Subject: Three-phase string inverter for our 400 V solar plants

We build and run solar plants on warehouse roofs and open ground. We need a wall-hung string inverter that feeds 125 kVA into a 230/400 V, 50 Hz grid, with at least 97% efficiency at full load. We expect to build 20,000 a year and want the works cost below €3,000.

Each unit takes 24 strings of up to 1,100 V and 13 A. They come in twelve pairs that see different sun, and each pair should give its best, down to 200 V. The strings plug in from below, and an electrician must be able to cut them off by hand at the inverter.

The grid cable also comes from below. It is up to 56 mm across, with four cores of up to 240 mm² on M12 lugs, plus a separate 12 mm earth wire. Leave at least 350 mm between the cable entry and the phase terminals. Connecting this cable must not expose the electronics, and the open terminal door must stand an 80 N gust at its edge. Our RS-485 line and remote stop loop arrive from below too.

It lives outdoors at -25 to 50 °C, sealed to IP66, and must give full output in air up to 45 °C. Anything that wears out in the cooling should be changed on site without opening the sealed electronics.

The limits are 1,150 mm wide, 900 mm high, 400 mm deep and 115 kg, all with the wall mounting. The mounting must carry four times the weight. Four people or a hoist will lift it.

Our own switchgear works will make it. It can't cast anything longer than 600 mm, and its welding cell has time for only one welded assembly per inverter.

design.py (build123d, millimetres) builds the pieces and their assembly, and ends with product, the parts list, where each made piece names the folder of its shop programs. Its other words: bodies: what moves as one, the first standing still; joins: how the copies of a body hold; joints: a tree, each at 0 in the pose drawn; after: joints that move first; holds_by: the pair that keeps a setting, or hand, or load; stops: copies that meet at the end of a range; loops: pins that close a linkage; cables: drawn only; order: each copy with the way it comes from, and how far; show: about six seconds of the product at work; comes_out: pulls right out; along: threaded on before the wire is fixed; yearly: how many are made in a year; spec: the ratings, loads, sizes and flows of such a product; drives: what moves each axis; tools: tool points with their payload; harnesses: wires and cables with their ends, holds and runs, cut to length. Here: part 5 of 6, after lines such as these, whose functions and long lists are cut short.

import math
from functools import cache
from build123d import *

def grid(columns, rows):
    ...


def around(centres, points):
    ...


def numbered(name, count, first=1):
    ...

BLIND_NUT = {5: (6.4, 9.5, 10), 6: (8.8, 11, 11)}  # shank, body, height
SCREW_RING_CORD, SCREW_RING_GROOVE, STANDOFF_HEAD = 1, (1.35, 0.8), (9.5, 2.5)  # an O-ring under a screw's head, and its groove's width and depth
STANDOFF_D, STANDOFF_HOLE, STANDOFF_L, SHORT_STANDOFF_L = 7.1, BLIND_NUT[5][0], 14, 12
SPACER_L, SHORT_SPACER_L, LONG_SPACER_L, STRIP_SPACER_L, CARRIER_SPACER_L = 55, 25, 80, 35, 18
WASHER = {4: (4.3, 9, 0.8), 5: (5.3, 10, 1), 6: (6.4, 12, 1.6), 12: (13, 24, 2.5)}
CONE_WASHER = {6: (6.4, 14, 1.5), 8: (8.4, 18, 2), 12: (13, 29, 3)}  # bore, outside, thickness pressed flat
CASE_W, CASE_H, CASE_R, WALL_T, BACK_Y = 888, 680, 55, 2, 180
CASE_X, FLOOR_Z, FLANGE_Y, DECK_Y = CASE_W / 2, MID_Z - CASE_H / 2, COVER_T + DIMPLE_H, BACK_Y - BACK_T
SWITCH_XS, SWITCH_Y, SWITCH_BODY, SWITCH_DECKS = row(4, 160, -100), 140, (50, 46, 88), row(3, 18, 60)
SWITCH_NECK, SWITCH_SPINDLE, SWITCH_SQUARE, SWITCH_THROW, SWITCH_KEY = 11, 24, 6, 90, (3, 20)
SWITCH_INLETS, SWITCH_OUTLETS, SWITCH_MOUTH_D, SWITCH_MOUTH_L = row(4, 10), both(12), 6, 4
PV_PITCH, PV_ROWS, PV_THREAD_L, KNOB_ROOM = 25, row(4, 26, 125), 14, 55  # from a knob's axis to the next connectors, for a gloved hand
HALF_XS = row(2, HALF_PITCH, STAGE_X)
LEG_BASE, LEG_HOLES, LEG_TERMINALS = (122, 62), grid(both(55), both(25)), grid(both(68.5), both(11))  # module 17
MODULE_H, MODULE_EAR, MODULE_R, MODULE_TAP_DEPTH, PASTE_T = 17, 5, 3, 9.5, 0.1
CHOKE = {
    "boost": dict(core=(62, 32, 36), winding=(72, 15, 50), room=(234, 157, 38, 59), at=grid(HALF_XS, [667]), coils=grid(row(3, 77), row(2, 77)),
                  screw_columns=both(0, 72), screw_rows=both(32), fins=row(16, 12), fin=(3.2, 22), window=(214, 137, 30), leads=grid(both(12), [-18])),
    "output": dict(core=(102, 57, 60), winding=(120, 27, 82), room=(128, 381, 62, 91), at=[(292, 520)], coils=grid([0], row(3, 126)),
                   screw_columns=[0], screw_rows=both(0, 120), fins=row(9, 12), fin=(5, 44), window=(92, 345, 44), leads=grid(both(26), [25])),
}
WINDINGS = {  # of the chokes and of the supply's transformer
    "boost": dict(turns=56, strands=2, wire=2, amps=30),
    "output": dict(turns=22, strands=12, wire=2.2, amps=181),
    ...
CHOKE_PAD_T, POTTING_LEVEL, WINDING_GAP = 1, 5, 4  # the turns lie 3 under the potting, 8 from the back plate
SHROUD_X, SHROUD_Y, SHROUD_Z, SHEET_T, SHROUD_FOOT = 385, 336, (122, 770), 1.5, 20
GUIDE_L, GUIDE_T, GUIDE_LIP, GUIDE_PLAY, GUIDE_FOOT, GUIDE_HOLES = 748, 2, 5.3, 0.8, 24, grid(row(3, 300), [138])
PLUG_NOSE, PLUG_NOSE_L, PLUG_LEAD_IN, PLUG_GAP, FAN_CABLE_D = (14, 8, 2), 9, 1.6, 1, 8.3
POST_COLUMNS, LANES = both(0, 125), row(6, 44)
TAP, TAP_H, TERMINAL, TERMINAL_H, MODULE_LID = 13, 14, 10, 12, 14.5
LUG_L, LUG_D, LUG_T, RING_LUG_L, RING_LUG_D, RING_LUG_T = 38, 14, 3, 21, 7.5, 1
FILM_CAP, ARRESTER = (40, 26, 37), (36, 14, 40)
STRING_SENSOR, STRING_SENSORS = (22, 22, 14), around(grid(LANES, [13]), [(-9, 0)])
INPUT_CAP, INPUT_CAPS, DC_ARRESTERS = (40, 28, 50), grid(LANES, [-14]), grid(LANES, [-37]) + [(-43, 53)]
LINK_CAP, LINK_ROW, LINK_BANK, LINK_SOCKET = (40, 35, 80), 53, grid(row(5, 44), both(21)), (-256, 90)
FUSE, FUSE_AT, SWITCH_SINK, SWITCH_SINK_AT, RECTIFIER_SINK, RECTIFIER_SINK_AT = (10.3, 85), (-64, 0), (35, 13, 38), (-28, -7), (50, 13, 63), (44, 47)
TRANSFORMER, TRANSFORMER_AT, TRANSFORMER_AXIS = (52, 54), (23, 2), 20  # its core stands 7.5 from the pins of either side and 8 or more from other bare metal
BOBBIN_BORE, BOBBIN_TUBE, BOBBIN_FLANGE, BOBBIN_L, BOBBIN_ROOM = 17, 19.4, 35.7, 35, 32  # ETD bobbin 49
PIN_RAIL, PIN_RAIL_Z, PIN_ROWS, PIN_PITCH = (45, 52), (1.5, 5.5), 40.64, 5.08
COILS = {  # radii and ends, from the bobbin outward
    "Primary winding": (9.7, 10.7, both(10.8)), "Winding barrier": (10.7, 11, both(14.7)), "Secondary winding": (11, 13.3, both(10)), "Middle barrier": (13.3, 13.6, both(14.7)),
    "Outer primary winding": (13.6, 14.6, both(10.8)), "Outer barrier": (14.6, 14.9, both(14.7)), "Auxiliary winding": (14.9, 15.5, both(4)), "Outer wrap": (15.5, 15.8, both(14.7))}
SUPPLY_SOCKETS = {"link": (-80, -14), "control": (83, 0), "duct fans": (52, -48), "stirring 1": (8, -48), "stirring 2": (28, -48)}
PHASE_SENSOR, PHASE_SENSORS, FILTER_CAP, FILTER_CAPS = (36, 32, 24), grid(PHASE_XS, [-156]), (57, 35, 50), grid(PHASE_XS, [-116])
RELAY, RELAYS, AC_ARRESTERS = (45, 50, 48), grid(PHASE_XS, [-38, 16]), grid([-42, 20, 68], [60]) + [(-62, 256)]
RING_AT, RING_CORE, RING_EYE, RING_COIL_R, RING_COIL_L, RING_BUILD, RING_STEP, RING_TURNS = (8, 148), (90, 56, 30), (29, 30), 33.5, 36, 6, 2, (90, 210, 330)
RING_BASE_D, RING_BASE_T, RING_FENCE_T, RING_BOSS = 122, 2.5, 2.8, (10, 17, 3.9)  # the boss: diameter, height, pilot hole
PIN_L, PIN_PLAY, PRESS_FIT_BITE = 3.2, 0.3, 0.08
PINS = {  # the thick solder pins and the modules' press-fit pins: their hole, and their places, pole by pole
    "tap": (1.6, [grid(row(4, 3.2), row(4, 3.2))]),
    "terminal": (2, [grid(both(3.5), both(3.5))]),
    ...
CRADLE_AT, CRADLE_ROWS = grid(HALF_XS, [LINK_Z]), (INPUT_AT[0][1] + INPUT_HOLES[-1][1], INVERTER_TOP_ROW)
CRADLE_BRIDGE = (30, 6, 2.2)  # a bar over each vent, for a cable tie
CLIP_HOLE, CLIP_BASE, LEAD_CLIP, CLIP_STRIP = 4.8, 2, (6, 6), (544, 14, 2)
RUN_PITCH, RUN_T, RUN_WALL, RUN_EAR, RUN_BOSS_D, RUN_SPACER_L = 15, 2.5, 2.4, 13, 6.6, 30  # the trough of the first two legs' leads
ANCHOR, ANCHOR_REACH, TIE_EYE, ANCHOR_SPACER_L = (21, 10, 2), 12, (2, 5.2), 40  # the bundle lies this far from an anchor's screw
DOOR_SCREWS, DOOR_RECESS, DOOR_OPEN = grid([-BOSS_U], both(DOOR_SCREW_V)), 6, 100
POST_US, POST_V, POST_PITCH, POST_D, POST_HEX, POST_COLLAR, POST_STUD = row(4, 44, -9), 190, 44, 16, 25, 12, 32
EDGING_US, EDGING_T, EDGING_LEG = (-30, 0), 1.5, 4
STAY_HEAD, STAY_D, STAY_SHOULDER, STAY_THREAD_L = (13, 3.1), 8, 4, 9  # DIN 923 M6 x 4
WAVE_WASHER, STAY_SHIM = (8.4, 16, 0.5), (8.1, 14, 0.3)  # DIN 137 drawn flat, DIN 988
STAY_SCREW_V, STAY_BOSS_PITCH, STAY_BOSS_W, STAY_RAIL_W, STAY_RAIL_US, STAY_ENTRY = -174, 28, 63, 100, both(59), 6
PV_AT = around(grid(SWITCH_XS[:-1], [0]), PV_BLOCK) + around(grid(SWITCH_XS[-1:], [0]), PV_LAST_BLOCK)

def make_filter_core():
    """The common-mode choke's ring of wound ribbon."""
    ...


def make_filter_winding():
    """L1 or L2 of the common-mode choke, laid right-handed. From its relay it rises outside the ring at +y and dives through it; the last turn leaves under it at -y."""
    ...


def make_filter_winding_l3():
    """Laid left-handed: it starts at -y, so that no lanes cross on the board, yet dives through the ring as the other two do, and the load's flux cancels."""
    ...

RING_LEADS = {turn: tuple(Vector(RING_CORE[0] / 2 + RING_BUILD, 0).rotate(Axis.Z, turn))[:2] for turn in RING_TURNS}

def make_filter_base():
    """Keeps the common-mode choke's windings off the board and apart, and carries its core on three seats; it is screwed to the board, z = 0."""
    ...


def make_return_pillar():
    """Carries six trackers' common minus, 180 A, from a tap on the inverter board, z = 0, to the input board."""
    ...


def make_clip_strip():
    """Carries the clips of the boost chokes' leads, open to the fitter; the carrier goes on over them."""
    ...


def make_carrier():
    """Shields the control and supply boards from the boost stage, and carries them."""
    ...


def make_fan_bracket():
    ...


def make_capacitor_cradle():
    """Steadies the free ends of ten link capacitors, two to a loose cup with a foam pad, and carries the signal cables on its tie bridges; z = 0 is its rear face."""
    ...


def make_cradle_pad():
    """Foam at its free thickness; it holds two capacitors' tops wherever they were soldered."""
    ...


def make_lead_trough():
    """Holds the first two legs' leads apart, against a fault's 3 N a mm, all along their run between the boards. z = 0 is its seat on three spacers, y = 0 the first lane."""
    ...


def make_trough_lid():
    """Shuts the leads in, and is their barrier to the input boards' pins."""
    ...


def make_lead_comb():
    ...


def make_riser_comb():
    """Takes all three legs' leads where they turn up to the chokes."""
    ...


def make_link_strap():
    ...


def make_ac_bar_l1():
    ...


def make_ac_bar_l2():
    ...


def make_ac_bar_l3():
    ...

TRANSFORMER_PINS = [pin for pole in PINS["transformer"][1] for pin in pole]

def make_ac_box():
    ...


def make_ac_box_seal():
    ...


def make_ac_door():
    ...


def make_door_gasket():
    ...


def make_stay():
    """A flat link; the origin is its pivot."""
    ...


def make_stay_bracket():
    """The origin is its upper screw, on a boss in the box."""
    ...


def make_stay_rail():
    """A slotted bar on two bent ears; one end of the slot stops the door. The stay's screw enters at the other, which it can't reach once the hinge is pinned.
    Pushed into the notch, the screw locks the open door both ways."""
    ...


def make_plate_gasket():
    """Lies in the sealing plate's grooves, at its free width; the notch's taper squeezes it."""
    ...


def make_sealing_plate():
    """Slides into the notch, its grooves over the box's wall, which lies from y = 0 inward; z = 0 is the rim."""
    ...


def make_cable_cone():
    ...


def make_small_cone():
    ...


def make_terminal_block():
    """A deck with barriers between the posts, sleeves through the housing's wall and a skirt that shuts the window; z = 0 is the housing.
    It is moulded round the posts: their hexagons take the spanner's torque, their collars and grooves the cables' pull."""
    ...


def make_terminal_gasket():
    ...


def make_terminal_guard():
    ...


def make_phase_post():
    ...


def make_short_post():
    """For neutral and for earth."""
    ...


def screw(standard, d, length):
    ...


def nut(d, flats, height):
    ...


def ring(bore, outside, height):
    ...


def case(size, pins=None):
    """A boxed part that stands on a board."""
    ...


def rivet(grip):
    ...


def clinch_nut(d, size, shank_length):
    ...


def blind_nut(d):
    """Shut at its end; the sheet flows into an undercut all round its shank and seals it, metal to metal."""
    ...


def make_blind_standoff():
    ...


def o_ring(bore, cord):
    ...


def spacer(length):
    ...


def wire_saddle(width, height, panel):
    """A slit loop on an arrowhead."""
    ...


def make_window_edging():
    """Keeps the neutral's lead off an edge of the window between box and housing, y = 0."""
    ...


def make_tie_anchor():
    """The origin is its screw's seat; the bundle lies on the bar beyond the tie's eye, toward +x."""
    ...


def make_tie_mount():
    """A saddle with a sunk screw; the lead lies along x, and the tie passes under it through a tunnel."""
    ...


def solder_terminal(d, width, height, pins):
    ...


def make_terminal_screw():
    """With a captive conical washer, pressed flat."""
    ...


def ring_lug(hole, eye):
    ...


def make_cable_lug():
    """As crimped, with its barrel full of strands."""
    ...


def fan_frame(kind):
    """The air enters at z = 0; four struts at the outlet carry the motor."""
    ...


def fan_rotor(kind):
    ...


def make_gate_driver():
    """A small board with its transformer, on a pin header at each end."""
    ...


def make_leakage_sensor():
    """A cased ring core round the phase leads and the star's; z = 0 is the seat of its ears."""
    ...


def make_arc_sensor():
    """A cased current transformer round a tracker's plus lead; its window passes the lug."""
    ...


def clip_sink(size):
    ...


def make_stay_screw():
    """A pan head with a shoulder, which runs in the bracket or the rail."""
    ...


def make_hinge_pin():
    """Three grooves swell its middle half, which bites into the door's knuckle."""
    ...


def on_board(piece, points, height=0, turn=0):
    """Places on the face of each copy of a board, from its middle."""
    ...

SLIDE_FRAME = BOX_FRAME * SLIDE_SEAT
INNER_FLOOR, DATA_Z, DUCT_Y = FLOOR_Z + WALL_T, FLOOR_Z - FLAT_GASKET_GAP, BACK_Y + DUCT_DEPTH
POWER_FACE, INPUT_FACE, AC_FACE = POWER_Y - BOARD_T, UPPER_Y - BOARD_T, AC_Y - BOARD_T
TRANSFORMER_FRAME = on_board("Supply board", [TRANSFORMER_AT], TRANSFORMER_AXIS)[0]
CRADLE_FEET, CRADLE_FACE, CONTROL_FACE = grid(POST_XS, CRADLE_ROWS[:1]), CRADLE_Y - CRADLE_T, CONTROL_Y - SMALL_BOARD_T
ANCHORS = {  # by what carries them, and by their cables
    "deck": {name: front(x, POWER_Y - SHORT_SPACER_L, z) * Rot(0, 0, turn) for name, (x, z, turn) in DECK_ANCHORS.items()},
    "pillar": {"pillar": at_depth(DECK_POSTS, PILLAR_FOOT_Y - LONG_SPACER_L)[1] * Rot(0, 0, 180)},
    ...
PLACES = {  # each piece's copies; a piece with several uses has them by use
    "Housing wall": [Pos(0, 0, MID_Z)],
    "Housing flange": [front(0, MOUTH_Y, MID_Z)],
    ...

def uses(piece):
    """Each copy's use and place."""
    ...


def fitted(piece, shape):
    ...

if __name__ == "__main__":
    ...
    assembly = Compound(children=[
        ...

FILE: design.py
        *fitted("Link capacitor", case(LINK_CAP, "link capacitor")),  # Link capacitor

        *fitted("Capacitor cradle", make_capacitor_cradle()),  # Capacitor cradle
        *fitted("Cradle pad", make_cradle_pad()),  # Cradle pad
        *fitted("Film capacitor", case(FILM_CAP)),  # Film capacitor
        *fitted("String sensor", case(STRING_SENSOR, "string sensor")),  # String sensor
        *fitted("Arc sensor", make_arc_sensor()),  # Arc sensor
        *fitted("Input capacitor", case(INPUT_CAP)),  # Input capacitor
        *fitted("DC arrester", case(ARRESTER, "arrester")),  # DC arrester
        *fitted("AC arrester", case(ARRESTER, "arrester")),  # AC arrester
        *fitted("Phase sensor", case(PHASE_SENSOR, "phase sensor")),  # Phase sensor
        *fitted("Filter capacitor", case(FILTER_CAP)),  # Filter capacitor
        *fitted("Grid relay", case(RELAY, "relay")),  # Grid relay
        *fitted("Filter core", make_filter_core()),  # Filter core
        *fitted("Filter winding", make_filter_winding()),  # Filter winding
        *fitted("Filter winding L3", make_filter_winding_l3()),  # Filter winding L3
        *fitted("Filter base", make_filter_base()),  # Filter base
        *fitted("Filter screw", screw("TAPPING", 4.8, 13)),  # Filter screw
        *fitted("Gate driver", make_gate_driver()),  # Gate driver
        *fitted("Leakage sensor", make_leakage_sensor()),  # Leakage sensor
        *fitted("Rectifier sink", clip_sink(RECTIFIER_SINK)),  # Rectifier sink
        *fitted("Switch sink", clip_sink(SWITCH_SINK)),  # Switch sink
        *fitted("Power tap", solder_terminal(6, TAP, TAP_H, "tap")),  # Power tap
        *fitted("Wire terminal", solder_terminal(4, TERMINAL, TERMINAL_H, "terminal")),  # Wire terminal
        *fitted("Ring lug", ring_lug(*WASHER[4][:2])),  # Ring lug
        *fitted("Neutral lug", ring_lug(CONE_WASHER[8][0], POST_D)),  # Neutral lug
        *fitted("Terminal screw", make_terminal_screw()),  # Terminal screw
        *fitted("Return pillar", make_return_pillar()),  # Return pillar
        *fitted("Link strap", make_link_strap()),  # Link strap
        *fitted("Cable lug", make_cable_lug()),  # Cable lug
        *fitted("Lead comb", make_lead_comb()),  # Lead comb
        *fitted("Riser comb", make_riser_comb()),  # Riser comb
        *fitted("Lead trough", make_lead_trough()),  # Lead trough
        *fitted("Trough lid", make_trough_lid()),  # Trough lid
        *fitted("Clip strip", make_clip_strip()),  # Clip strip
        *fitted("Lead clip", wire_saddle(*LEAD_CLIP, CLIP_STRIP[2])),  # Lead clip
        *fitted("Tie anchor", make_tie_anchor()),  # Tie anchor
        *fitted("Tie mount", make_tie_mount()),  # Tie mount
        *fitted("AC bar L1", make_ac_bar_l1()),  # AC bar L1
        *fitted("AC bar L2", make_ac_bar_l2()),  # AC bar L2
        *fitted("AC bar L3", make_ac_bar_l3()),  # AC bar L3
        *fitted("Carrier", make_carrier()),  # Carrier
        *fitted("Fan bracket", make_fan_bracket()),  # Fan bracket
        *fitted("Stirring fan frame", fan_frame("stirring")),  # Stirring fan frame
        *fitted("Stirring fan rotor", fan_rotor("stirring")),  # Stirring fan rotor
        *fitted("AC box", make_ac_box()),  # AC box
        *fitted("AC box seal", make_ac_box_seal()),  # AC box seal
        *fitted("AC door", make_ac_door()),  # AC door
        *fitted("Door gasket", make_door_gasket()),  # Door gasket
        *fitted("Hinge pin", make_hinge_pin()),  # Hinge pin
        *fitted("Stay", make_stay()),  # Stay
        *fitted("Stay bracket", make_stay_bracket()),  # Stay bracket
        *fitted("Stay rail", make_stay_rail()),  # Stay rail
        *fitted("Rail washer", ring(*WASHER[4])),  # Rail washer
        *fitted("Stay screw", make_stay_screw()),  # Stay screw
        *fitted("Stay wave washer", ring(*WAVE_WASHER)),  # Stay wave washer
        *fitted("Stay shim", ring(*STAY_SHIM)),  # Stay shim
        *fitted("Stay lock nut", nut(6, 10, 6)),  # Stay lock nut
        *fitted("Sealing plate", make_sealing_plate()),  # Sealing plate
        *fitted("Cable cone", make_cable_cone()),  # Cable cone
        *fitted("Plate gasket", make_plate_gasket()),  # Plate gasket
        *fitted("Small cone", make_small_cone()),  # Small cone
        *fitted("Terminal block", make_terminal_block()),  # Terminal block
        *fitted("Terminal gasket", make_terminal_gasket()),  # Terminal gasket
        *fitted("Terminal guard", make_terminal_guard()),  # Terminal guard
        *fitted("Window edging", make_window_edging()),  # Window edging
        *fitted("Phase post", make_phase_post()),  # Phase post
        *fitted("Short post", make_short_post()),  # Short post
        *fitted("Stud washer", ring(*WASHER[12])),  # Stud washer
        *fitted("Stud spring washer", ring(*CONE_WASHER[12])),  # Stud spring washer
        *fitted("Stud nut", nut(12, 18, 10.8)),  # Stud nut
        *fitted("Blind nut M6", blind_nut(6)),  # Blind nut M6
        *fitted("Blind nut M5", blind_nut(5)),  # Blind nut M5
        *fitted("Clinch nut", clinch_nut(5, BLIND_NUT[5], SHEET_T - 0.1)),  # Clinch nut
        *fitted("Blind standoff", make_blind_standoff()),  # Blind standoff
        *fitted("Short standoff", ring(4, STANDOFF_D, SHORT_STANDOFF_L)),  # Short standoff
        *fitted("Spacer", spacer(SPACER_L)),  # Spacer
        *fitted("Short spacer", spacer(SHORT_SPACER_L)),  # Short spacer
        *fitted("Long spacer", spacer(LONG_SPACER_L)),  # Long spacer
        *fitted("Trough spacer", spacer(RUN_SPACER_L)),  # Trough spacer
        *fitted("Strip spacer", spacer(STRIP_SPACER_L)),  # Strip spacer
        *fitted("Carrier spacer", spacer(CARRIER_SPACER_L)),  # Carrier spacer
        *fitted("Anchor spacer", spacer(ANCHOR_SPACER_L)),  # Anchor spacer
        *fitted("Cover screw", screw("ISO7380", 6, 12)),  # Cover screw
        *fitted("Frame screw", screw("ISO4762", 6, 14)),  # Frame screw
        *fitted("Earth washer", ring(*WASHER[6])),  # Earth washer
        *fitted("Earth screw", screw("ISO7045", 6, 12)),  # Earth screw
        *fitted("Screw M5x10", screw("ISO7380", 5, 10)),  # Screw M5x10
        *fitted("Screw M5x12", screw("ISO7045", 5, 12)),  # Screw M5x12
        *fitted("Tie screw", screw("ISO7045", 5, 8)),  # Tie screw
        *fitted("Tie washer", ring(*WASHER[5])),  # Tie washer
        *fitted("Lock screw", screw("ISO7380", 5, 25)),  # Lock screw
        *fitted("Door screw ring", o_ring(5, SCREW_RING_CORD)),  # Door screw ring
        *fitted("Door screw", screw("ISO7380", 5, 12)),  # Door screw
        *fitted("Plate screw", screw("ISO7045", 5, 12)),  # Plate screw
        *fitted("Tray screw", screw("ISO4762", 5, 10)),  # Tray screw
        *fitted("Module washer", ring(*CONE_WASHER[6])),  # Module washer
        *fitted("Module terminal screw", screw("ISO7045", 6, 12)),  # Module terminal screw
        *fitted("Tap washer", ring(*CONE_WASHER[6])),  # Tap washer
        *fitted("Tap screw", screw("ISO4762", 6, 16)),  # Tap screw
        *fitted("Post washer", ring(*CONE_WASHER[8])),  # Post washer
        *fitted("Post screw", screw("ISO4762", 8, 20)),  # Post screw
        *fitted("Screw M4x8", screw("ISO7045", 4, 8)),  # Screw M4x8
        *fitted("Screw M4x12", screw("ISO7045", 4, 12)),  # Screw M4x12
        *fitted("Fan screw", screw("TAPPING", 4.8, 13)),  # Fan screw
        *fitted("Small screw", screw("TAPPING", 2.9, 9.5)),  # Small screw
        *fitted("Light screw", screw("TAPPING", 2.9, 9.5)),  # Light screw
        *fitted("Rivet", rivet(2 * SHEET_T)),  # Rivet
        *fitted("Guide rivet", rivet(SHEET_T + GUIDE_T)),  # Guide rivet
        *fitted("Panel nut M12", nut(12, 17, 5)),  # Panel nut M12
        *fitted("Panel nut M16", nut(16, 22, 5)),  # Panel nut M16
    ])


# ---------------------------------------------------------------- product

def copies(piece, *wanted):
    return [f"{piece}-{k}" for k, (use, _) in enumerate(uses(piece), 1) if not wanted or use in wanted]


def shared(items, hosts):
    """Pairs each item with its host; every host has as many."""
    return [(item, hosts[k * len(hosts) // len(items)]) for k, item in enumerate(items)]


def joined(items, hosts, how):
    return [[item, host, how] for item, host in shared(items, copies(hosts))]


def thread(d, pitch, start, end, male=False, at=(0, 0)):
    return {"male": male, "d": d, "pitch": pitch, "from": [*at, start], "to": [*at, end]}


def bought(name, material, finish, grams=None, *threads):
    return {"bought": name, "material": material, "finish": finish, **({"grams": grams} if grams else {}), **({"threads": list(threads)} if threads else {})}


def stainless(name, *threads):
    return bought(name, "stainless steel 304", "stainless steel", None, *threads)


SHEET, CAST, CARRIES_LIVE = "aluminium 5052-H32", "aluminium A380", "PBT-GF30 V0"
PALE, GREY, DARK, BLACK = "#d6d6d4 paint", "#85868a paint", "#45464a paint", "#26282a paint"

MADE = [  # material, finish, pieces
    (SHEET, PALE, ["Cover"]),
    (SHEET, DARK, ["Housing wall", "Housing flange", "Back plate", "Shroud", "Fan tray"]),
    (SHEET, "aluminium", ["Badge", "Partition", "Fin baffle", "Carrier", "Clip strip", "Fan bracket"]),
    (CAST, PALE, ["AC box", "AC door"]),
    (CAST, GREY, ["Upper rail left", "Upper rail right"]),
    (CAST, DARK, ["Lower rail left", "Lower rail right", "Boost box", "Output box"]),
    (CAST, BLACK, ["Foot left", "Foot right"]),
    ("aluminium 6063-T6", "aluminium", ["Heat sink", "Front guide", "Rear guide"]),
    ("structural steel S355", "zinc steel", ["Wall plate left", "Wall plate right", "Stay", "Stay bracket", "Stay rail"]),
    ("galvanised steel DX51D", "zinc steel", ["Tie bar", "Socket bracket"]),
    ("copper ETP", "tin", ["AC bar L1", "AC bar L2", "AC bar L3", "Link strap"]),
    ("brass C360", "tin", ["Phase post", "Short post", "Return pillar"]),
    ("copper winding", "copper", ["Boost winding", "Output winding", "Filter winding", "Filter winding L3", "Primary winding", "Outer primary winding", "Auxiliary winding", "Secondary winding"]),
    ("insulation winding", "#d9c22e plastic", ["Winding barrier", "Middle barrier", "Outer barrier", "Outer wrap"]),
    ("ceramic ferrite MnZn", "#303134 plastic", ["Transformer core"]),
    ("powder core iron", "dark grey plastic", ["Boost core", "Output core"]),  # low-loss iron-silicon powder
    ("nanocrystalline iron ribbon", "dark grey plastic", ["Filter core"]),
    ("silicone", "grey rubber", ["Boost potting", "Output potting", "Boost pad", "Output pad"]),  # filled to conduct heat
    ("silicone", "orange rubber", ["Sink seal", "Boost seal", "Output seal", "AC box seal"]),
    ("foam", "black rubber", ["Cover gasket", "Door gasket", "Air baffle", "Data gasket", "Terminal gasket", "Plate gasket", "Cradle pad"]),  # closed-cell EPDM
    ("rubber EPDM", "#d6d6d4 rubber", ["Cable cone", "Small cone"]),
    ("PC", "#38b6ee plastic", ["Light guide"]),
    ("PC V0", "clear", ["Terminal guard", "Trough lid"]),
    ("PC V0", "#d6d6d4 plastic", ["Sealing plate"]),
    ("PET", "#97989d plastic", ["Rating label"]),
    (CARRIES_LIVE, "black plastic", ["Terminal block", "Transformer bobbin", "Capacitor cradle", "Lead comb", "Riser comb", "Lead trough", "Filter base"]),
    ("PA6-GF30 V0", "black plastic", ["Data box", "Switch knob"]),
    ("FR4", "green plastic", ["Inverter board", "Boost board", "Input board", "AC board", "Control board", "Supply board", "Data board", "Light board"]),
]

DUCT_FAN, STIRRING_FAN = "fan 92x92x38 IP68, brushless motor 24 V 22 W with tachometer", "fan 80x80x25, brushless motor 24 V 4 W with tachometer"
ISOLATOR = "rotary DC isolator switch 6-pole 1100 V 40 A with snap action, detents, and IP66 shaft and panel seals"
BOUGHT = {
    "Duct fan frame": bought(DUCT_FAN, CARRIES_LIVE, "black plastic", 180),
    "Duct fan rotor": bought(DUCT_FAN, CARRIES_LIVE, "black plastic", 80),
    "Stirring fan frame": bought(STIRRING_FAN, CARRIES_LIVE, "black plastic", 65),
    "Stirring fan rotor": bought(STIRRING_FAN, CARRIES_LIVE, "black plastic", 30),
    "Switch body": bought(ISOLATOR, CARRIES_LIVE, "grey plastic", 240, thread(16, 1.5, 0, SWITCH_NECK, True)),
    "Switch spindle": bought(ISOLATOR, "stainless steel 304", "stainless steel", 20, thread(3, 0.5, SWITCH_SPINDLE, SWITCH_SPINDLE - 8)),
    "PV plus": bought("PV panel connector, male, 1100 V 30 A, with seal", "PC V0", "black plastic", 9, thread(12, 1.5, 0, -PV_THREAD_L, True)),
    "PV minus": bought("PV panel connector, female, 1100 V 30 A, with seal", "PC V0", "black plastic", 9, thread(12, 1.5, 0, -PV_THREAD_L, True)),
    "Breather": bought("membrane vent M12x1.5 IP68", "PA6", "#3c3d40 plastic", 3, thread(12, 1.5, 0, -10, True)),
    "Data gland": bought("cable gland M25x1.5 IP68 with blanking plug", "PA6", "black plastic", 22, thread(25, 1.5, 0, -10, True)),
    "Fan gland": bought("GLAND M16", "PA6", "black plastic"),
    "Panel nut M12": bought("polyamide lock nut M12x1.5", "PA6", "black plastic", None, thread(12, 1.5, 0, 5)),
    "Panel nut M16": bought("polyamide lock nut M16x1.5", "PA6", "black plastic", None, thread(16, 1.5, 0, 5)),
    "Data gland nut": bought("polyamide lock nut M25x1.5", "PA6", "black plastic", None, thread(25, 1.5, 0, 6)),
    "Tray plug": bought("blind-mate connector plug, 10-pole 24 V 6 A IP67, crimp contacts with wire seals", CARRIES_LIVE, "black plastic", 14),
    "Tray socket": bought("blind-mate connector socket, 10-pole 24 V 6 A IP67, moulded onto its cable", CARRIES_LIVE, "black plastic", 9),
    "Float bush": stainless("flanged float-mount bush 3x4.5x3.2"),
    "Inverter module": bought("IGBT module 122x62x17, three-level leg 1200 V 400 A, loss 460 W, press-fit pins", CARRIES_LIVE, "white plastic", 345,
                              *[thread(6, 1, MODULE_H, MODULE_H - MODULE_TAP_DEPTH, at=at) for at in LEG_TERMINALS]),
    "Boost module": bought("IGBT module 107.5x45x17, triple boost 1200 V 50 A, loss 180 W, press-fit pins", CARRIES_LIVE, "white plastic", 180),
    **{f"{stage} thermal paste": bought("thermal paste 3 W/mK", "silicone gel", "grey plastic") for stage in ("Inverter", "Boost")},
    "Link capacitor": bought("DC-link film capacitor 120 uF 600 V, 22 A ripple, insulating case", "PP", "grey plastic", 130),
    "Film capacitor": bought("film capacitor 12 uF 1100 V", "PP", "#3f8fd0 plastic", 45),
    "Input capacitor": bought("film capacitor 20 uF 1100 V", "PP", "#3f8fd0 plastic", 65),
    "Filter capacitor": bought("film capacitor 30 uF 350 V AC, four pins, 40 A ripple", "PP", "grey plastic", 115),
    "String sensor": bought("Hall current sensor 50 A with over-current output", CARRIES_LIVE, "#24509a plastic", 10),
    "Arc sensor": bought("arc-fault current sensor 1:100, 5 to 200 kHz, for 40 A DC", CARRIES_LIVE, "black plastic", 12),
    "DC filter ring": bought("cased oval nanocrystalline EMI ring 48x60x20 with foot", CARRIES_LIVE, "black plastic", 110),
    "Phase sensor": bought("Hall current sensor 300 A with over-current output at 350 A", CARRIES_LIVE, "#24509a plastic", 60),
    "Choke thermistor": bought("flat NTC thermistor 14x14x2.5, 10 k, 200 C, insulated for 4 kV, with lead and plug", "PPS-GF40", "black plastic", 2),
    "DC arrester": bought("varistor surge arrester type I+II, 1200 V DC, with thermal disconnector", CARRIES_LIVE, "#b8382e plastic", 40),
    "AC arrester": bought("varistor surge arrester type II, 385 V AC, with thermal disconnector", CARRIES_LIVE, "#b8382e plastic", 35),
    "Grid relay": bought("power relay 200 A 830 V AC, coil 24 V", CARRIES_LIVE, "black plastic", 215),
    "Transformer pin": bought("tinned solder pin 1.1x7.5 with collar and barb", "phosphor bronze", "tin"),
    "Supply fuse": bought("fuse 10x85, 2 A 1500 V DC, with solder tabs", "ceramic steatite", "white plastic", 16),
    "Power tap": bought("solder-in power terminal M6 250 A", "brass C360", "tin", None, thread(6, 1, TAP_H, 1)),
    "Gate driver": bought("dual isolated IGBT gate driver module 1200 V, 15 V 2.5 W, with desaturation inputs and soft turn-off", "FR4", "#1f4d33 plastic", 18),
    "Leakage sensor": bought("fluxgate residual current sensor 3 A, 5 V, with a test winding of 20 turns, lead and plug", CARRIES_LIVE, "black plastic", 110),
    "Rectifier sink": bought("solder-in heat sink 50x13x63 with clips for two TO-220, 5 K/W", "aluminium 6063-T6", "black paint"),
    "Switch sink": bought("solder-in TO-247 heat sink 35x13x38 with clip and insulating pad, 9 K/W", "aluminium 6063-T6", "black paint"),
    "Wire terminal": bought("solder-in screw terminal M4 50 A", "brass C360", "tin", 5, thread(4, 0.7, TERMINAL_H, 1)),
    "Ring lug": bought("crimp ring lug 6 mm2 M4", "copper", "tin", 2),
    "Neutral lug": bought("crimp ring lug 6 mm2 M8", "copper", "tin", 3),
    "Window edging": bought("self-adhesive edge strip for a panel of 6", "rubber EPDM", "black rubber"),
    "Door screw ring": bought(f"ORING 5x{SCREW_RING_CORD}", "rubber EPDM", "black rubber"),
    "Lead clip": {**bought("push-in wire saddle clip 6x6 for a hole of 4.8", "PA6", "white plastic"), "flexible": True},
    "Fan socket": bought("sealed receptacle 4-pole Superseal 1.5 IP67, on a push-in clip for a hole of 4.8", "PA6", "black plastic", 9),
    "Tie anchor": bought("flat cable tie anchor 21x10 for M4, heat-stabilised", "PA6", "black plastic"),
    "Tie mount": bought("cable tie saddle mount 22x15 for M4, heat-stabilised", "PA6", "black plastic"),
    "Terminal screw": stainless("pan head screw M4x10 with captive conical washer", thread(4, 0.7, 0, -9, True)),
    "Cable lug": bought("tubular cable lug 50 mm2 M6", "copper", "tin"),
    **{piece: bought(f"hexagon spacer M4x{length}, male and female", "aluminium 6061-T6", "aluminium", None, thread(4, 0.7, 0, -8, True), thread(4, 0.7, length, length - 10))
       for piece, length in [("Spacer", SPACER_L), ("Short spacer", SHORT_SPACER_L), ("Long spacer", LONG_SPACER_L),
                             ("Strip spacer", STRIP_SPACER_L), ("Carrier spacer", CARRIER_SPACER_L), ("Trough spacer", RUN_SPACER_L), ("Anchor spacer", ANCHOR_SPACER_L)]},
    "Stay screw": stainless("shoulder screw DIN 923 M6x4", thread(6, 1, -STAY_SHOULDER, -STAY_SHOULDER - STAY_THREAD_L, True)),
    "Stay lock nut": stainless("low nylon-insert lock nut DIN 985 M6", thread(6, 1, 0, 6)),
    "Clinch nut": stainless("blind self-clinching nut M5", thread(5, 0.8, 0.1 - SHEET_T, BLIND_NUT[5][2] - 1)),
    "Blind nut M6": stainless("blind self-clinching nut M6, all metal, watertight", thread(6, 1, -1.9, BLIND_NUT[6][2] - 1)),
    "Blind nut M5": stainless("blind self-clinching nut M5, all metal, watertight", thread(5, 0.8, -1.9, BLIND_NUT[5][2] - 1)),
    "Blind standoff": stainless("blind self-clinching standoff M4x14, all metal, watertight", thread(4, 0.7, STANDOFF_L, STANDOFF_L - 10)),
    **{piece: stainless(name) for piece, name in {
        "Short standoff": "STANDOFF M4x12", "Hinge pin": "centre-grooved pin ISO 8743 5x40", "Stay wave washer": "DIN137 M8", "Stay shim": "shim washer DIN 988 8x14x0.3",
        "Stud washer": "ISO7089 M12", "Stud nut": "ISO4032 M12", "Earth washer": "ISO7089 M6", "Tie washer": "ISO7089 M5", "Rail washer": "ISO7089 M4",
        "Tap washer": "conical washer DIN 6796 M6", "Module washer": "conical washer DIN 6796 M6",
        "Post washer": "conical washer DIN 6796 M8", "Stud spring washer": "conical washer DIN 6796 M12",
        "Cover screw": "ISO7380 M6x12", "Lock screw": "ISO7380 M5x25", "Door screw": "ISO7380 M5x12",
        "Frame screw": "ISO4762 M6x14", "Tray screw": "ISO4762 M5x10", "Tap screw": "ISO4762 M6x16", "Post screw": "ISO4762 M8x20",
        "Earth screw": "ISO7045 M6x12", "Module terminal screw": "ISO7045 M6x12", "Screw M5x10": "ISO7380 M5x10", "Screw M5x12": "ISO7045 M5x12",
        "Plate screw": "ISO7045 M5x12", "Tie screw": "ISO7045 M5x8", "Screw M4x8": "ISO7045 M4x8", "Screw M4x12": "ISO7045 M4x12", "Knob screw": "ISO7045 M3x8",
        "Fan screw": "TAPPING 4.8x13", "Filter screw": "TAPPING 4.8x13", "Small screw": "TAPPING 2.9x9.5", "Light screw": "TAPPING 2.9x9.5"}.items()},
    "Rivet": bought("RIVET 4x3", SHEET, "aluminium"),
    "Guide rivet": bought("RIVET 4x3.5", SHEET, "aluminium"),
}

RIGHT, LEFT, BACK, FRONT, UP, DOWN = [1, 0, 0], [-1, 0, 0], [0, 1, 0], [0, -1, 0], [0, 0, 1], [0, 0, -1]
SLIDE_WAY = list(SLIDE_FRAME.z_axis.direction)
UNSCREW = {"Door screw": 24 * 360, "Plate screw": 16 * 360, "Tray screw": 14 * 360}


def origin(copy):
    piece, _, number = copy.rpartition("-")
    return list(uses(piece)[int(number) - 1][1].position)


def body_of(copy):
    return copy.lower().replace("-", " ")


def unscrewed(piece):
    return {body_of(copy): UNSCREW[piece] for copy in copies(piece)}


def screw_joints(piece, axis, **more):
    return [{"name": body_of(copy), "type": "screw", "on": "housing", "moves": body_of(copy), "at": origin(copy), "axis": axis, "pitch": 0.8,
             "range": [0, UNSCREW[piece]], "comes_out": True, **more} for copy in copies(piece)]


ROTORS = copies("Duct fan rotor") + copies("Stirring fan rotor")
KNOBS = range(1, len(SWITCH_XS) + 1)
MOULDED_POSTS = copies("Phase post") + copies("Short post", "neutral")
FILTER_WINDINGS = copies("Filter winding") + copies("Filter winding L3")
DOOR_WIDE = {**unscrewed("Door screw"), "door": DOOR_OPEN}


def fans_turned(turns):
    return {body_of(copy): 360 * turns for copy in ROTORS}


def put(names, way=None, travel=300):
    return {"put": names, **({"from": way, "travel": travel} if way else {})}


def from_inside(names, way, travel):
    """In through the housing's mouth, then to its seat behind the flange."""
    return {"put": names, "path": [[travel * v for v in way], [0, -300, 0]]}


def group(name, *steps):
    return {"group": name, "steps": list(steps)}


def share_of(names, k, count):
    return names[k * len(names) // count:(k + 1) * len(names) // count]


def potted_chokes(kind):
    count = len(copies(f"{kind} box"))
    for k in range(count):
        box, pads, cores, windings, potting, seal = (share_of(copies(f"{kind} {piece}"), k, count) for piece in ("box", "pad", "core", "winding", "potting", "seal"))
        for core, winding in zip(cores, windings):
            yield group(body_of(winding), put([core]), {"put": [winding], "in_place": "wound"})
        probe = [put(copies("Choke thermistor"), FRONT, 60)] if kind == "Output" else []
        yield group(body_of(box[0]), put(box), put(pads, FRONT, 100), *[put(["@" + body_of(winding)], FRONT, 100) for winding in windings],
                    *probe, {"put": potting, "in_place": "poured"}, put(seal, FRONT, 20))
        yield put(["@" + body_of(box[0])], BACK)


ON_BOARDS = {
    "Inverter board": [copies("Link capacitor"), copies("Film capacitor", "inverter"), copies("Gate driver"), copies("Power tap", "inverter")],
    "Boost board": [copies("Film capacitor", "boost"), copies("Power tap", "boost"), copies("Wire terminal", "switches")],
    "Input board": [copies("String sensor"), copies("Arc sensor"), copies("Input capacitor"), copies("DC arrester"), copies("Wire terminal", "strings"), copies("Wire terminal", "chokes")],
    "AC board": [copies("Phase sensor"), copies("Filter capacitor"), copies("Grid relay"), copies("AC arrester"), copies("Power tap", "ac"), copies("Wire terminal", "neutral")],
    "Supply board": [copies("Supply fuse"), copies("Rectifier sink"), copies("Switch sink")],
}
MODULES = {"Inverter board": "Inverter module", "Boost board": "Boost module"}


def loaded_boards(piece, *more):
    """Each is soldered and lacquered aside; then its modules, if it has any, are pressed in on a bench press."""
    boards = copies(piece)
    for k, copy in enumerate(boards):
        pressed = [put(share_of(copies(MODULES[piece]), k, len(boards)), BACK, 30)] if piece in MODULES else []
        yield group(body_of(copy), put([copy]), put([name for names in ON_BOARDS[piece] for name in share_of(names, k, len(boards))], FRONT, 100), *pressed, *more)
        yield put(["@" + body_of(copy)], FRONT)


def clinched(use):
    """The blind nuts and standoffs of one wall."""
    return [copy for piece in ("Blind nut M6", "Blind nut M5", "Blind standoff") for copy in copies(piece, use)]


ORDER = [
    put(["Housing wall-1"]),
    from_inside(clinched("floor"), UP, 20),  # the wall's are pressed into its flat strip, before it is wrapped
    from_inside(clinched("side"), LEFT, 20),
    group("back plate", put(["Back plate-1"]), put(clinched("back"), FRONT, 20)),
    group("flange", put(["Housing flange-1"]), put(clinched("flange"), BACK, 20)),
    put(["@back plate"], BACK),
    put(["@flange"], FRONT),  # the three are welded bare from outside, coated as one with the threads plugged, and leak-tested

    group("sink", put(["Heat sink-1"]), put(["Sink seal-1"], FRONT, 20)),
    put(["@sink"], BACK),
    put(copies("Screw M5x10", "sink"), FRONT),
    *potted_chokes("Boost"),
    *potted_chokes("Output"),
    {"put": copies("Screw M5x10", "chokes"), "path": [[0, -40, 0], [0, 0, -30], [0, -260, 0]]},

    put(["Foot left-1", "Foot right-1"], DOWN, 30),
    put(copies("Frame screw", "feet"), DOWN, 120),
    put(["Upper rail left-1", "Upper rail right-1", "Lower rail left-1", "Lower rail right-1"], BACK),
    put(copies("Frame screw", "rails"), BACK),
    put(copies("PV plus") + copies("PV minus"), DOWN, 120),
    {"put": copies("Panel nut M12", "strings"), "path": [[0, 0, 20], [0, -20, 20], [0, -300, 0]]},
    put(copies("Short spacer", "deck"), FRONT),
    put(copies("Tie anchor", "deck"), FRONT),
    put(copies("Screw M4x8", "deck anchors") + copies("Long spacer", "pillar"), FRONT),
    from_inside(copies("Switch body") + copies("Switch spindle"), UP, 65),  # wired on the bench; the string leads' contacts now click into their connectors
    put(copies("Panel nut M16", "switches"), DOWN, 120),
    put(copies("Switch knob"), DOWN, 120),
    put(copies("Knob screw"), DOWN, 120),
    from_inside(copies("DC filter ring"), UP, 30),  # each over its isolator's six free leads
    from_inside(copies("Screw M4x8", "rings"), UP, 30),
    put(["Breather-1"], LEFT, 30),
    from_inside(copies("Panel nut M12", "breather"), RIGHT, 40),
    put(["Fan gland-1"], BACK),
    put(copies("Panel nut M16", "gland"), FRONT),
    from_inside(["Data board-1"], UP, 30),
    from_inside(copies("Screw M4x8", "data"), UP, 30),
    group("data box", put(["Data box-1"]), put(copies("Data gland"), DOWN, 30), put(copies("Data gland nut"), UP, 50), put(["Data gasket-1"], UP, 20)),
    put(["@data box"], DOWN, 120),
    put(copies("Screw M5x12", "data"), DOWN, 120),
    put(copies("Earth washer"), RIGHT, 30),
    put(copies("Earth screw"), RIGHT, 30),

    group("box", put(["AC box-1"]), put(["AC box seal-1"], LEFT, 20)),
    put(["@box"], RIGHT),
    put(copies("Frame screw", "box") + copies("Short post", "earth"), RIGHT),
    put(["Terminal gasket-1"], RIGHT),
    *[{"put": [copy], "path": [[0, 0, way * 2 * EDGING_LEG], [300, 0, 0]]} for copy, way in zip(copies("Window edging"), (1, -1))],
    from_inside(copies("Post washer", "earth"), LEFT, 60),
    from_inside(copies("Post screw", "earth"), LEFT, 60),
    group("terminals", put(MOULDED_POSTS), put(["Terminal block-1"], LEFT, 120),  # it is moulded round them
          put(["Neutral lug-1"], LEFT, 60), put(copies("Post washer", "neutral"), LEFT, 60), put(copies("Post screw", "neutral"), LEFT, 60)),
    put(["@terminals"], RIGHT),
    put(copies("Screw M5x10", "block") + copies("Stud washer"), RIGHT),
    put(copies("Stud spring washer"), RIGHT),
    put(copies("Stud nut"), RIGHT),
    put(["Terminal guard-1"], RIGHT),
    put(copies("Small screw", "guard"), RIGHT),

    put(copies("Inverter thermal paste") + copies("Boost thermal paste"), FRONT),
    *loaded_boards("Inverter board"),
    *loaded_boards("Boost board"),
    put(copies("Screw M5x12", "modules"), FRONT),
    put(copies("Module washer") + copies("Lead comb") + ["Riser comb-1", "Leakage sensor-1"] + copies("Link strap") + copies("Cable lug", "legs") + copies("Ring lug", "switches"), FRONT),
    put(copies("Module terminal screw") + copies("Tap washer", "straps", "legs") + copies("Terminal screw", "switches"), FRONT),
    put(copies("Tap screw", "straps", "legs"), FRONT),
    put(copies("Return pillar") + copies("Screw M4x8", "combs", "sensor") + copies("Trough spacer"), FRONT),
    put(["Lead trough-1"] + copies("Tie mount"), FRONT),
    put(copies("Screw M4x8", "trough", "mounts"), FRONT),  # the phase and star leads are now laid in the trough, the combs and the sensor, in full view
    put(["Trough lid-1"], FRONT),
    put(copies("Small screw", "trough"), FRONT),
    put(copies("Spacer") + copies("Long spacer", "cradles") + copies("Strip spacer"), FRONT),
    put(copies("Clip strip"), FRONT),
    put(copies("Carrier spacer") + copies("Lead clip"), FRONT),
    *loaded_boards("Input board"),
    group("filter choke", put(["Filter core-1"]), {"put": FILTER_WINDINGS, "in_place": "wound"}, put(["Filter base-1"], BACK, 60)),
    *loaded_boards("AC board", put(["@filter choke"], FRONT, 100), put(["Filter screw-1"], BACK, 30)),
    put(copies("Screw M4x8", "input", "ac") + copies("Short spacer", "cradles") + copies("Anchor spacer", "ac") + copies("Cable lug", "ac"), FRONT),
    put(copies("Ring lug", "strings", "chokes", "neutral"), FRONT),
    put(copies("Terminal screw", "strings", "chokes", "neutral"), FRONT),
    *[{"put": [f"AC bar L{k}-1"], "path": [[-4, 0, 0], [0, -36, 0], [-16, 0, 0], [0, -300, 0]]} for k in (3, 2, 1)],
    from_inside(copies("Post washer", "bars"), LEFT, 40),
    from_inside(copies("Post screw", "bars"), LEFT, 40),
    put(copies("Tap washer", "return", "ac"), FRONT),
    put(copies("Tap screw", "return", "ac"), FRONT),
    group("carrier", put(["Carrier-1"]), put(copies("Short standoff", "carrier"), BACK, 30),
          put(copies("Fan bracket"), FRONT, 30), put(copies("Rivet", "carrier"), BACK, 30),
          put(copies("Stirring fan frame") + copies("Stirring fan rotor"), FRONT, 120),
          {"put": copies("Fan screw", "stirring 1"), "from": LEFT, "travel": 60}, {"put": copies("Fan screw", "stirring 2"), "from": LEFT, "travel": 20}),
    put(["@carrier"], FRONT),
    put(copies("Screw M4x8", "carrier"), FRONT),
    put(["Control board-1"], FRONT),
    group("transformer", put(["Transformer bobbin-1"]), put(copies("Transformer pin"), BACK, 20),
          *[{"put": copies(piece), "in_place": "wound"} for piece in COILS],
          put(["Transformer core-1"], LEFT, 30), put(["Transformer core-2"], RIGHT, 30)),
    *loaded_boards("Supply board", put(["@transformer"], FRONT, 100)),
    *[step for k, cradle in enumerate(copies("Capacitor cradle"))
      for step in (group(body_of(cradle), put([cradle]), put(share_of(copies("Cradle pad"), k, len(CRADLE_AT)), BACK, 30)), put(["@" + body_of(cradle)], FRONT))],
    put(copies("Screw M4x8", "control", "cradles") + copies("Anchor spacer", "control"), FRONT),
    put(copies("Tie anchor", "pillar", "control", "ac", "cradles"), FRONT),
    put(copies("Screw M4x8", "pillar anchors", "control anchors", "ac anchors") + copies("Screw M4x12"), FRONT),

    put(["Front guide-1"], BACK),
    group("fan socket", put(["Socket bracket-1"]), put(["Tray socket-1"], LEFT, 30), put(copies("Float bush"), RIGHT, 30), put(copies("Small screw", "socket"), RIGHT, 40)),
    {"put": ["@fan socket"], "path": [[0, 0, 6], [0, 300, 0]]},  # its cable goes through the gland, which is tightened now
    put(copies("Screw M5x10", "guide", "socket"), BACK),  # the fans' cables are now plugged and tied, then the signal cables in front of them
    group("shroud", put(["Shroud-1"]), from_inside(copies("Clinch nut"), RIGHT, 10), put(["Rear guide-1", "Partition-1", "Air baffle-1", *copies("Fin baffle")], FRONT),
          put(copies("Guide rivet") + copies("Rivet", "shroud"), BACK, 30)),
    put(["@shroud"], BACK),
    put(copies("Screw M5x10", "shroud"), BACK),
    group("fan tray", put(["Fan tray-1"]), put(copies("Short standoff", "tray"), DOWN, 30), put(copies("Tie anchor", "tray"), UP, 30), put(copies("Screw M4x8", "tray anchors"), UP, 30),
          put(copies("Fan socket"), UP, 100), put(copies("Duct fan frame") + copies("Duct fan rotor") + ["Tray plug-1"], UP, 100),
          put(copies("Fan screw", "tray") + copies("Small screw", "plug"), DOWN, 30)),
    put(["@fan tray"], LEFT, 850),
    put(copies("Tray screw"), LEFT, 100),

    group("sealing plate", put(["Sealing plate-1"]), put(["Plate gasket-1"], LEFT, 100), put(["Cable cone-1"], UP, 50), put(copies("Small cone"), DOWN, 30)),
    put(["@sealing plate"], SLIDE_WAY, 120),
    put(copies("Plate screw"), SLIDE_WAY, 60),
    group("stay", put(["Stay-1"]), put(copies("Stay shim"), DOWN, 30), put(copies("Stay wave washer"), DOWN, 30), put(["Stay bracket-1"], DOWN, 30),
          put(copies("Stay screw"), DOWN, 60), put(copies("Stay lock nut"), UP, 30)),  # the free end's nut is tightened once the door hangs
    put(["@stay"], RIGHT, 120),
    put(copies("Ring lug", "box"), RIGHT, 120),
    put(copies("Screw M5x10", "stay") + copies("Terminal screw", "box"), RIGHT, 120),
    group("door", put(["AC door-1"]), put(["Door gasket-1", "Stay rail-1"], LEFT, 30), put(copies("Rail washer") + copies("Ring lug", "door"), LEFT, 40),
          put(copies("Screw M4x8", "door") + copies("Terminal screw", "door"), LEFT, 40)),
    {"put": ["@door"], "path": [[0, STAY_ENTRY, 0], [60, 0, 0]]},
    put(["Hinge pin-1"], DOWN, 400),
    put(["Hinge pin-2"], UP),  # the door's earth strap hangs in a loop beside the hinges
    put(copies("Door screw ring"), RIGHT, 40),
    put(copies("Door screw"), RIGHT, 40),

    group("cover", put(["Cover-1"]), put(["Cover gasket-1", "Light guide-1"], BACK, 40), put(["Light board-1"], BACK, 40), put(copies("Light screw"), BACK, 40),
          put(["Badge-1"], FRONT, 20)),
    put(["@cover"], FRONT, 60),
    put(copies("Cover screw"), FRONT, 40),
    put(["Rating label-1"], LEFT, 40),
    group("wall bracket", put(["Tie bar-1"]), put(["Wall plate left-1", "Wall plate right-1"], BACK, 100), put(copies("Tie washer"), FRONT, 100), put(copies("Tie screw"), FRONT, 100)),
    {"put": ["@wall bracket"], "path": [[0, 0, -22], [0, 100, 0]]},  # on site the bracket is bolted to the wall first, and the inverter lowered into it
    put(copies("Lock screw", "left"), LEFT, 60),
    put(copies("Lock screw", "right"), RIGHT, 160),
]


def winding_end(d, *stations):
    """Each station is a point and the way on from it."""
    return {"d": d, "finish": "copper", "through": [["housing", [x, y, z], way] for x, y, z, way in stations]}


def transformer_leads():
    """Each winding's ends, led out under the tapes and down beside the flanges to their pins, and the step from one half of the primary to the other."""
    frame, beside_flange = Plane(TRANSFORMER_FRAME), (COILS["Outer wrap"][2][1] + BOBBIN_ROOM / 2) / 2
    ends = [("Outer primary winding", 0.7), ("Primary winding", 0.7)] + 2 * [("Auxiliary winding", 0.5)] + 6 * [("Secondary winding", 1)]
    for (x, y), (coil, d) in zip(TRANSFORMER_PINS, ends):
        side, pin, (inside, outside, (_, end)) = math.copysign(1, x), Vector(x, y, PIN_RAIL_Z[0] / 2 - TRANSFORMER_AXIS), COILS[coil]
        out, along, layer = Vector(0, pin.Y, pin.Z).normalized(), [side, 0, 0], (inside + outside) / 2
        way = list(frame.from_local_coords(out) - frame.origin)
        stations = [(out * layer + (side * end, 0, 0), along), (out * layer + (side * (beside_flange - 1.5), 0, 0), along),
                    (out * (layer + 1.5) + (side * beside_flange, 0, 0), way), (pin - out * 2.5 + (side * beside_flange - x, 0, 0), way), (pin, along)]
        yield winding_end(d, *[(*frame.from_local_coords(at), heading) for at, heading in stations])
    inner, outer = (Vector(COILS[coil][2][1], 0, sum(COILS[coil][:2]) / 2) for coil, _ in ends[1::-1])
    step = [(inner, RIGHT), ((beside_flange - 1, 0, inner.Z), RIGHT), ((beside_flange, 0, (inner.Z + outer.Z) / 2), FRONT), ((beside_flange - 1, 0, outer.Z), LEFT), (outer, LEFT)]
    yield winding_end(0.7, *[(*frame.from_local_coords(at), heading) for at, heading in step])


def filter_leads():
    """The two ends of each winding of the common-mode choke, through its base and the AC board."""
    hole, poles = PINS["winding"]
    for turn, at in RING_LEADS.items():
        for (pin,) in poles:
            x, y, z = (on_board("AC board", around([RING_AT], [at]), turn=turn)[0] * Pos(pin)).position
            yield winding_end(hole - 0.5, (x, y - RING_BASE_T - 2 * RING_BUILD, z, BACK), (x, y + PIN_L, z, BACK))


# ---------------------------------------------------------------- wiring

# Wires and cables; all the wiring is hidden. Ties are heat-stabilised, and of ETFE on the leads of 50 mm2
STRING_WIRE, POWER_WIRE, LINK_WIRE = "4 mm2 XLPE 1500 V", "6 mm2 silicone 1500 V", "1 mm2 silicone 3000 V"
PHASE_WIRE, BOND_WIRE, FAN_WIRE, LOOM_WIRE, STIR_WIRE = "50 mm2 silicone 1500 V", "6 mm2 flex", "AWG22 XLPE", "AWG22 ETFE", "AWG24"
STRING_AMPS, TRACKER_AMPS, PHASE_AMPS, STAR_AMPS, DUCT_FAN_AMPS, STIR_FAN_AMPS, SIGNAL_AMPS = 15, WINDINGS["boost"]["amps"], WINDINGS["output"]["amps"], 105, 0.92, 0.17, 0.02
BUNDLE_D = {"strings": 12.4, "power": 5.5, "phase": 11.6, "link": 5.6, "stirring": 4.2, "duct fans": FAN_CABLE_D, "tray": 5.2,
            "input": 7.6, "boost": 6.3, "inverter": 8.1, "ac": 7.3, "data": 5.4, "light": 3.9, "choke": 3.7}
POLES, POLE_COLOURS, PHASE_COLOURS, FAN_COLOURS = ("plus", "minus"), ("red", "black"), ("brown", "black", "grey"), ("black", "red", "yellow", "blue")  # a fan's minus, plus, tachometer and speed
CORE_COLOURS = ("white brown green yellow grey pink blue red black violet grey-pink red-blue white-green brown-green white-yellow yellow-brown "
                "white-grey grey-brown white-pink pink-brown white-blue brown-blue white-red brown-red").split()  # DIN 47100
PHASE_LANES = (1, 0, 2)  # L1, L2 and L3 among the AC board's lanes from the left, and among the output chokes from below
SOCKET_REFS = {
    "Control board": dict(zip(["supply", "boost 1", "input 1", "boost 2", "input 2", "light", "inverter", "ac", "data", "choke"], numbered("J", 10))),
    "Supply board": dict(zip(SUPPLY_SOCKETS, numbered("J", 5))),
    "Inverter board": {"control": "J1", "link": "J12"}, "AC board": {"control": "J1", "leakage": "J10"},
    **{f"{name} board": {"control": "J1"} for name in ("Input", "Boost", "Data", "Light")}}
JACKET_STUB, STRING_BUNDLE_L = 10, 16  # past a tie
FEED_Y, PHASE_LOOP_Z = INPUT_FACE - 8, 155  # the boost chokes' feeds pass under the cradles' cups; the phase leads turn below the AC board

# Free lengths, tracker by tracker
STRING_LENGTHS = [(70, 55, 50, 50), (95, 90, 85, 85), (130, 120, 120, 120)]
LAST_STRING_LENGTHS = [(50, 75, 50, 75), (100, (45, 75), 105, (60, 80)), ((65, 85), (90, 85), (75, 85), (100, 85))]  # a pair: up to the tied bundle, and on from it
ISOLATOR_LENGTHS = [180, 145, 195, 140, 175, 175, 145, 180, 165, 175, 140, 180]

LEADS_LAID, CABLES_TIED, TRAY_WIRED = copies("Screw M4x8", "trough")[0], copies("Screw M5x10", "socket")[0], copies("Fan screw", "tray")[0]  # steps of the order


def end(copy, by, at, out, **more):
    return {"on": copy, "by": by, "at": list(at), "out": list(out), **more}


def socket(copy, name, **more):
    return {"board": copy, "ref": SOCKET_REFS[copy.rpartition("-")[0]][name], **more}


def lug_end(lug, use, k, on, **more):
    """Where a lead leaves its lug's barrel."""
    seat = [at for its_use, at in uses(lug) if its_use == use][k]
    mouth = Pos(LUG_L, 0, LUG_D / 2 + 0.5) if lug == "Cable lug" else Pos(RING_LUG_L, 0, RING_LUG_D / 2)
    stud, section = {"Ring lug": (4, 6), "Cable lug": (6, 50), "Neutral lug": (8, 6)}[lug]
    return end(on, f"ring M{stud}", (seat * mouth).position, seat.x_axis.direction, drawn=copies(lug, use)[k], mm2=section, **more)


def terminal_end(use, k):
    return lug_end("Ring lug", use, k, copies("Wire terminal", use)[k], after=copies("Ring lug", use)[k])


def coil_ends(kind, k, xs=None):
    """A choke's two leads are brazed to its winding, and rise from the potting at their own places or at these."""
    x, _, z = PLACES[f"{kind} winding"][k].position
    places = around([(x, z)], CHOKE[kind.lower()]["leads"])
    return [end(f"{kind} winding-{k + 1}", "lead", (xs[n] if xs else a, BACK_Y + POTTING_LEVEL, b), FRONT) for n, (a, b) in enumerate(places)]


def jacket_end(at, along):
    return {"by": "strip", "at": list(at), "along": list(along)}


def stripped_past(hold, by):
    """The jacket ends this far along from a tie."""
    return jacket_end(Vector(hold["at"]) + Vector(hold["along"]).normalized() * by, hold["along"])


def ahead(of, by):
    return tuple(Vector(of["at"]) + Vector(of["out"]) * by)


def clip(copy, at, along):
    return {"by": copy, "at": list(at), "along": along}


def tie(copy, at, along, **more):
    return {"tie": copy, "at": list(at), "along": list(along), **more}


def anchor(name, bundle, beside=0, **more):
    """A tie on an anchor; two cables that share it lie beside its middle."""
    seats = {key: at for group_of in ANCHORS.values() for key, at in group_of.items()}
    at = seats[name] * Pos(ANCHOR_REACH + beside, 0, ANCHOR[2] + BUNDLE_D[bundle] / 2)
    return tie(f"Tie anchor-{list(seats).index(name) + 1}", at.position, at.y_axis.direction, **more)


def bridge(cradle, vent, bundle, beside=0, along=RIGHT, **more):
    """A tie on a cradle; its vents count from 0, the lower row first. Two cables that share a bridge lie beside its middle, with their ties staggered."""
    (x, z), = around([CRADLE_AT[cradle - 1]], [LINK_BANK[vent]])
    return tie(f"Capacitor cradle-{cradle}", (x + beside / 2, CRADLE_FACE - CRADLE_BRIDGE[2] - BUNDLE_D[bundle] / 2, z + beside), along, **more)


def run(*via, **how):
    """Ends by name, holds, free lengths and the points where the fitter leads it, in turn."""
    return {"via": via, **how}


def harness(name, after, ends, runs, **conductors):
    holds = []
    for stop in [stop for way in runs for stop in way["via"]]:
        if isinstance(stop, dict) and stop not in holds:
            holds.append(stop)
    names = numbered("hold ", len(holds))
    return {"name": name, "after": after, "ends": ends, "holds": dict(zip(names, holds)), **conductors,
            "runs": [{**way, "via": [names[holds.index(stop)] if stop in holds else stop for stop in way["via"]]} for way in runs]}


def lead_set(name, after, leads, **how):
    """Single leads that are fitted together; each has its label, net, wire, current, and its way from end to end, of which they may share a part."""
    ends, runs, wires = {}, [], []
    for label, net, wire, amps, (first, *way, last) in leads:
        ends |= {f"{label} from": first, f"{label} to": last}
        via = [f"{label} from", *way, f"{label} to"]
        stops = [k for k, stop in enumerate(via) if isinstance(stop, (str, dict))]
        runs += [hop for hop in (run(*via[a:b + 1], **how) for a, b in zip(stops, stops[1:])) if hop not in runs]
        wires.append([net, f"{label} from.1", f"{label} to.1", wire, amps])
    return harness(name, after, ends, runs, wires=wires)


def string_leads(switch):
    """From the crimp contacts of twelve connectors to their isolator, each to a clamp of its own. The six far behind the data box are tied down, clear of the phase leads."""
    side, last = SWITCH_XS[switch] + SWITCH_BODY[0] / 2, switch == len(SWITCH_XS) - 1
    held = anchor("strings", "strings")
    breakout = {"at": list(Vector(held["at"]) + Vector(LEFT) * STRING_BUNDLE_L), "along": LEFT}
    for n, deck in grid(range(4), range(3)):
        k, pole, length = 3 * switch + deck, n // 2, (LAST_STRING_LENGTHS if last else STRING_LENGTHS)[deck][n]
        string, (x, y) = 2 * k + n % 2 + 1, PV_AT[4 * k + n]
        connector, inlet = f"PV {POLES[pole]}-{string}", SWITCH_Y + SWITCH_INLETS[(1, 0, 3, 2)[n] if last else n]
        way = [length[0], held, STRING_BUNDLE_L, breakout, length[1]] if isinstance(length, tuple) else [length]
        yield f"string {string} {POLES[pole]}", f"PV{k + 1}{'+-'[pole]}", f"{STRING_WIRE} {POLE_COLOURS[pole]}", STRING_AMPS, [
            end(connector, "MC4", (x, y, FLOOR_Z + PV_THREAD_L), UP, drawn=connector, keyed="by colour, and by its number on a sleeve"), *way,
            end(f"Switch body-{switch + 1}", "ferrule", (side - SWITCH_MOUTH_L, inlet, INNER_FLOOR + SWITCH_DECKS[deck]), RIGHT)]


def isolator_leads(switch):
    """Out through the filter ring, and in a loop up to the input board, plus through its arc sensor.
    The lowest deck feeds the nearest lane; the other decks' leads turn aside within its loops."""
    axis = SWITCH_XS[switch]
    lanes = sorted(range(3 * switch, 3 * switch + 3), key=lambda k: abs(HALF_XS[k // 6] + LANES[k % 6] - axis))
    for pole, (deck, k) in grid(range(2), list(enumerate(lanes))):
        x, z, lug = axis + SWITCH_OUTLETS[pole], INNER_FLOOR + SWITCH_DECKS[deck], terminal_end("strings", 2 * k + pole)
        lug_x, dip, front_y = lug["at"][0], (4, 7, 10)[deck], (32, 56, 46)[deck]
        yield f"tracker {k + 1} {POLES[pole]}", ("N" if pole else f"PV{k + 1}"), f"{POWER_WIRE} {POLE_COLOURS[pole]}", TRACKER_AMPS, [
            end(f"Switch body-{switch + 1}", "ferrule", (x, SWITCH_Y - SWITCH_BODY[1] / 2 + SWITCH_MOUTH_L, z), FRONT), ISOLATOR_LENGTHS[k],
            (x, 76, z - dip), ((x + lug_x) / 2, front_y, 152 + 2 * deck), (lug_x, 72, 171), lug]
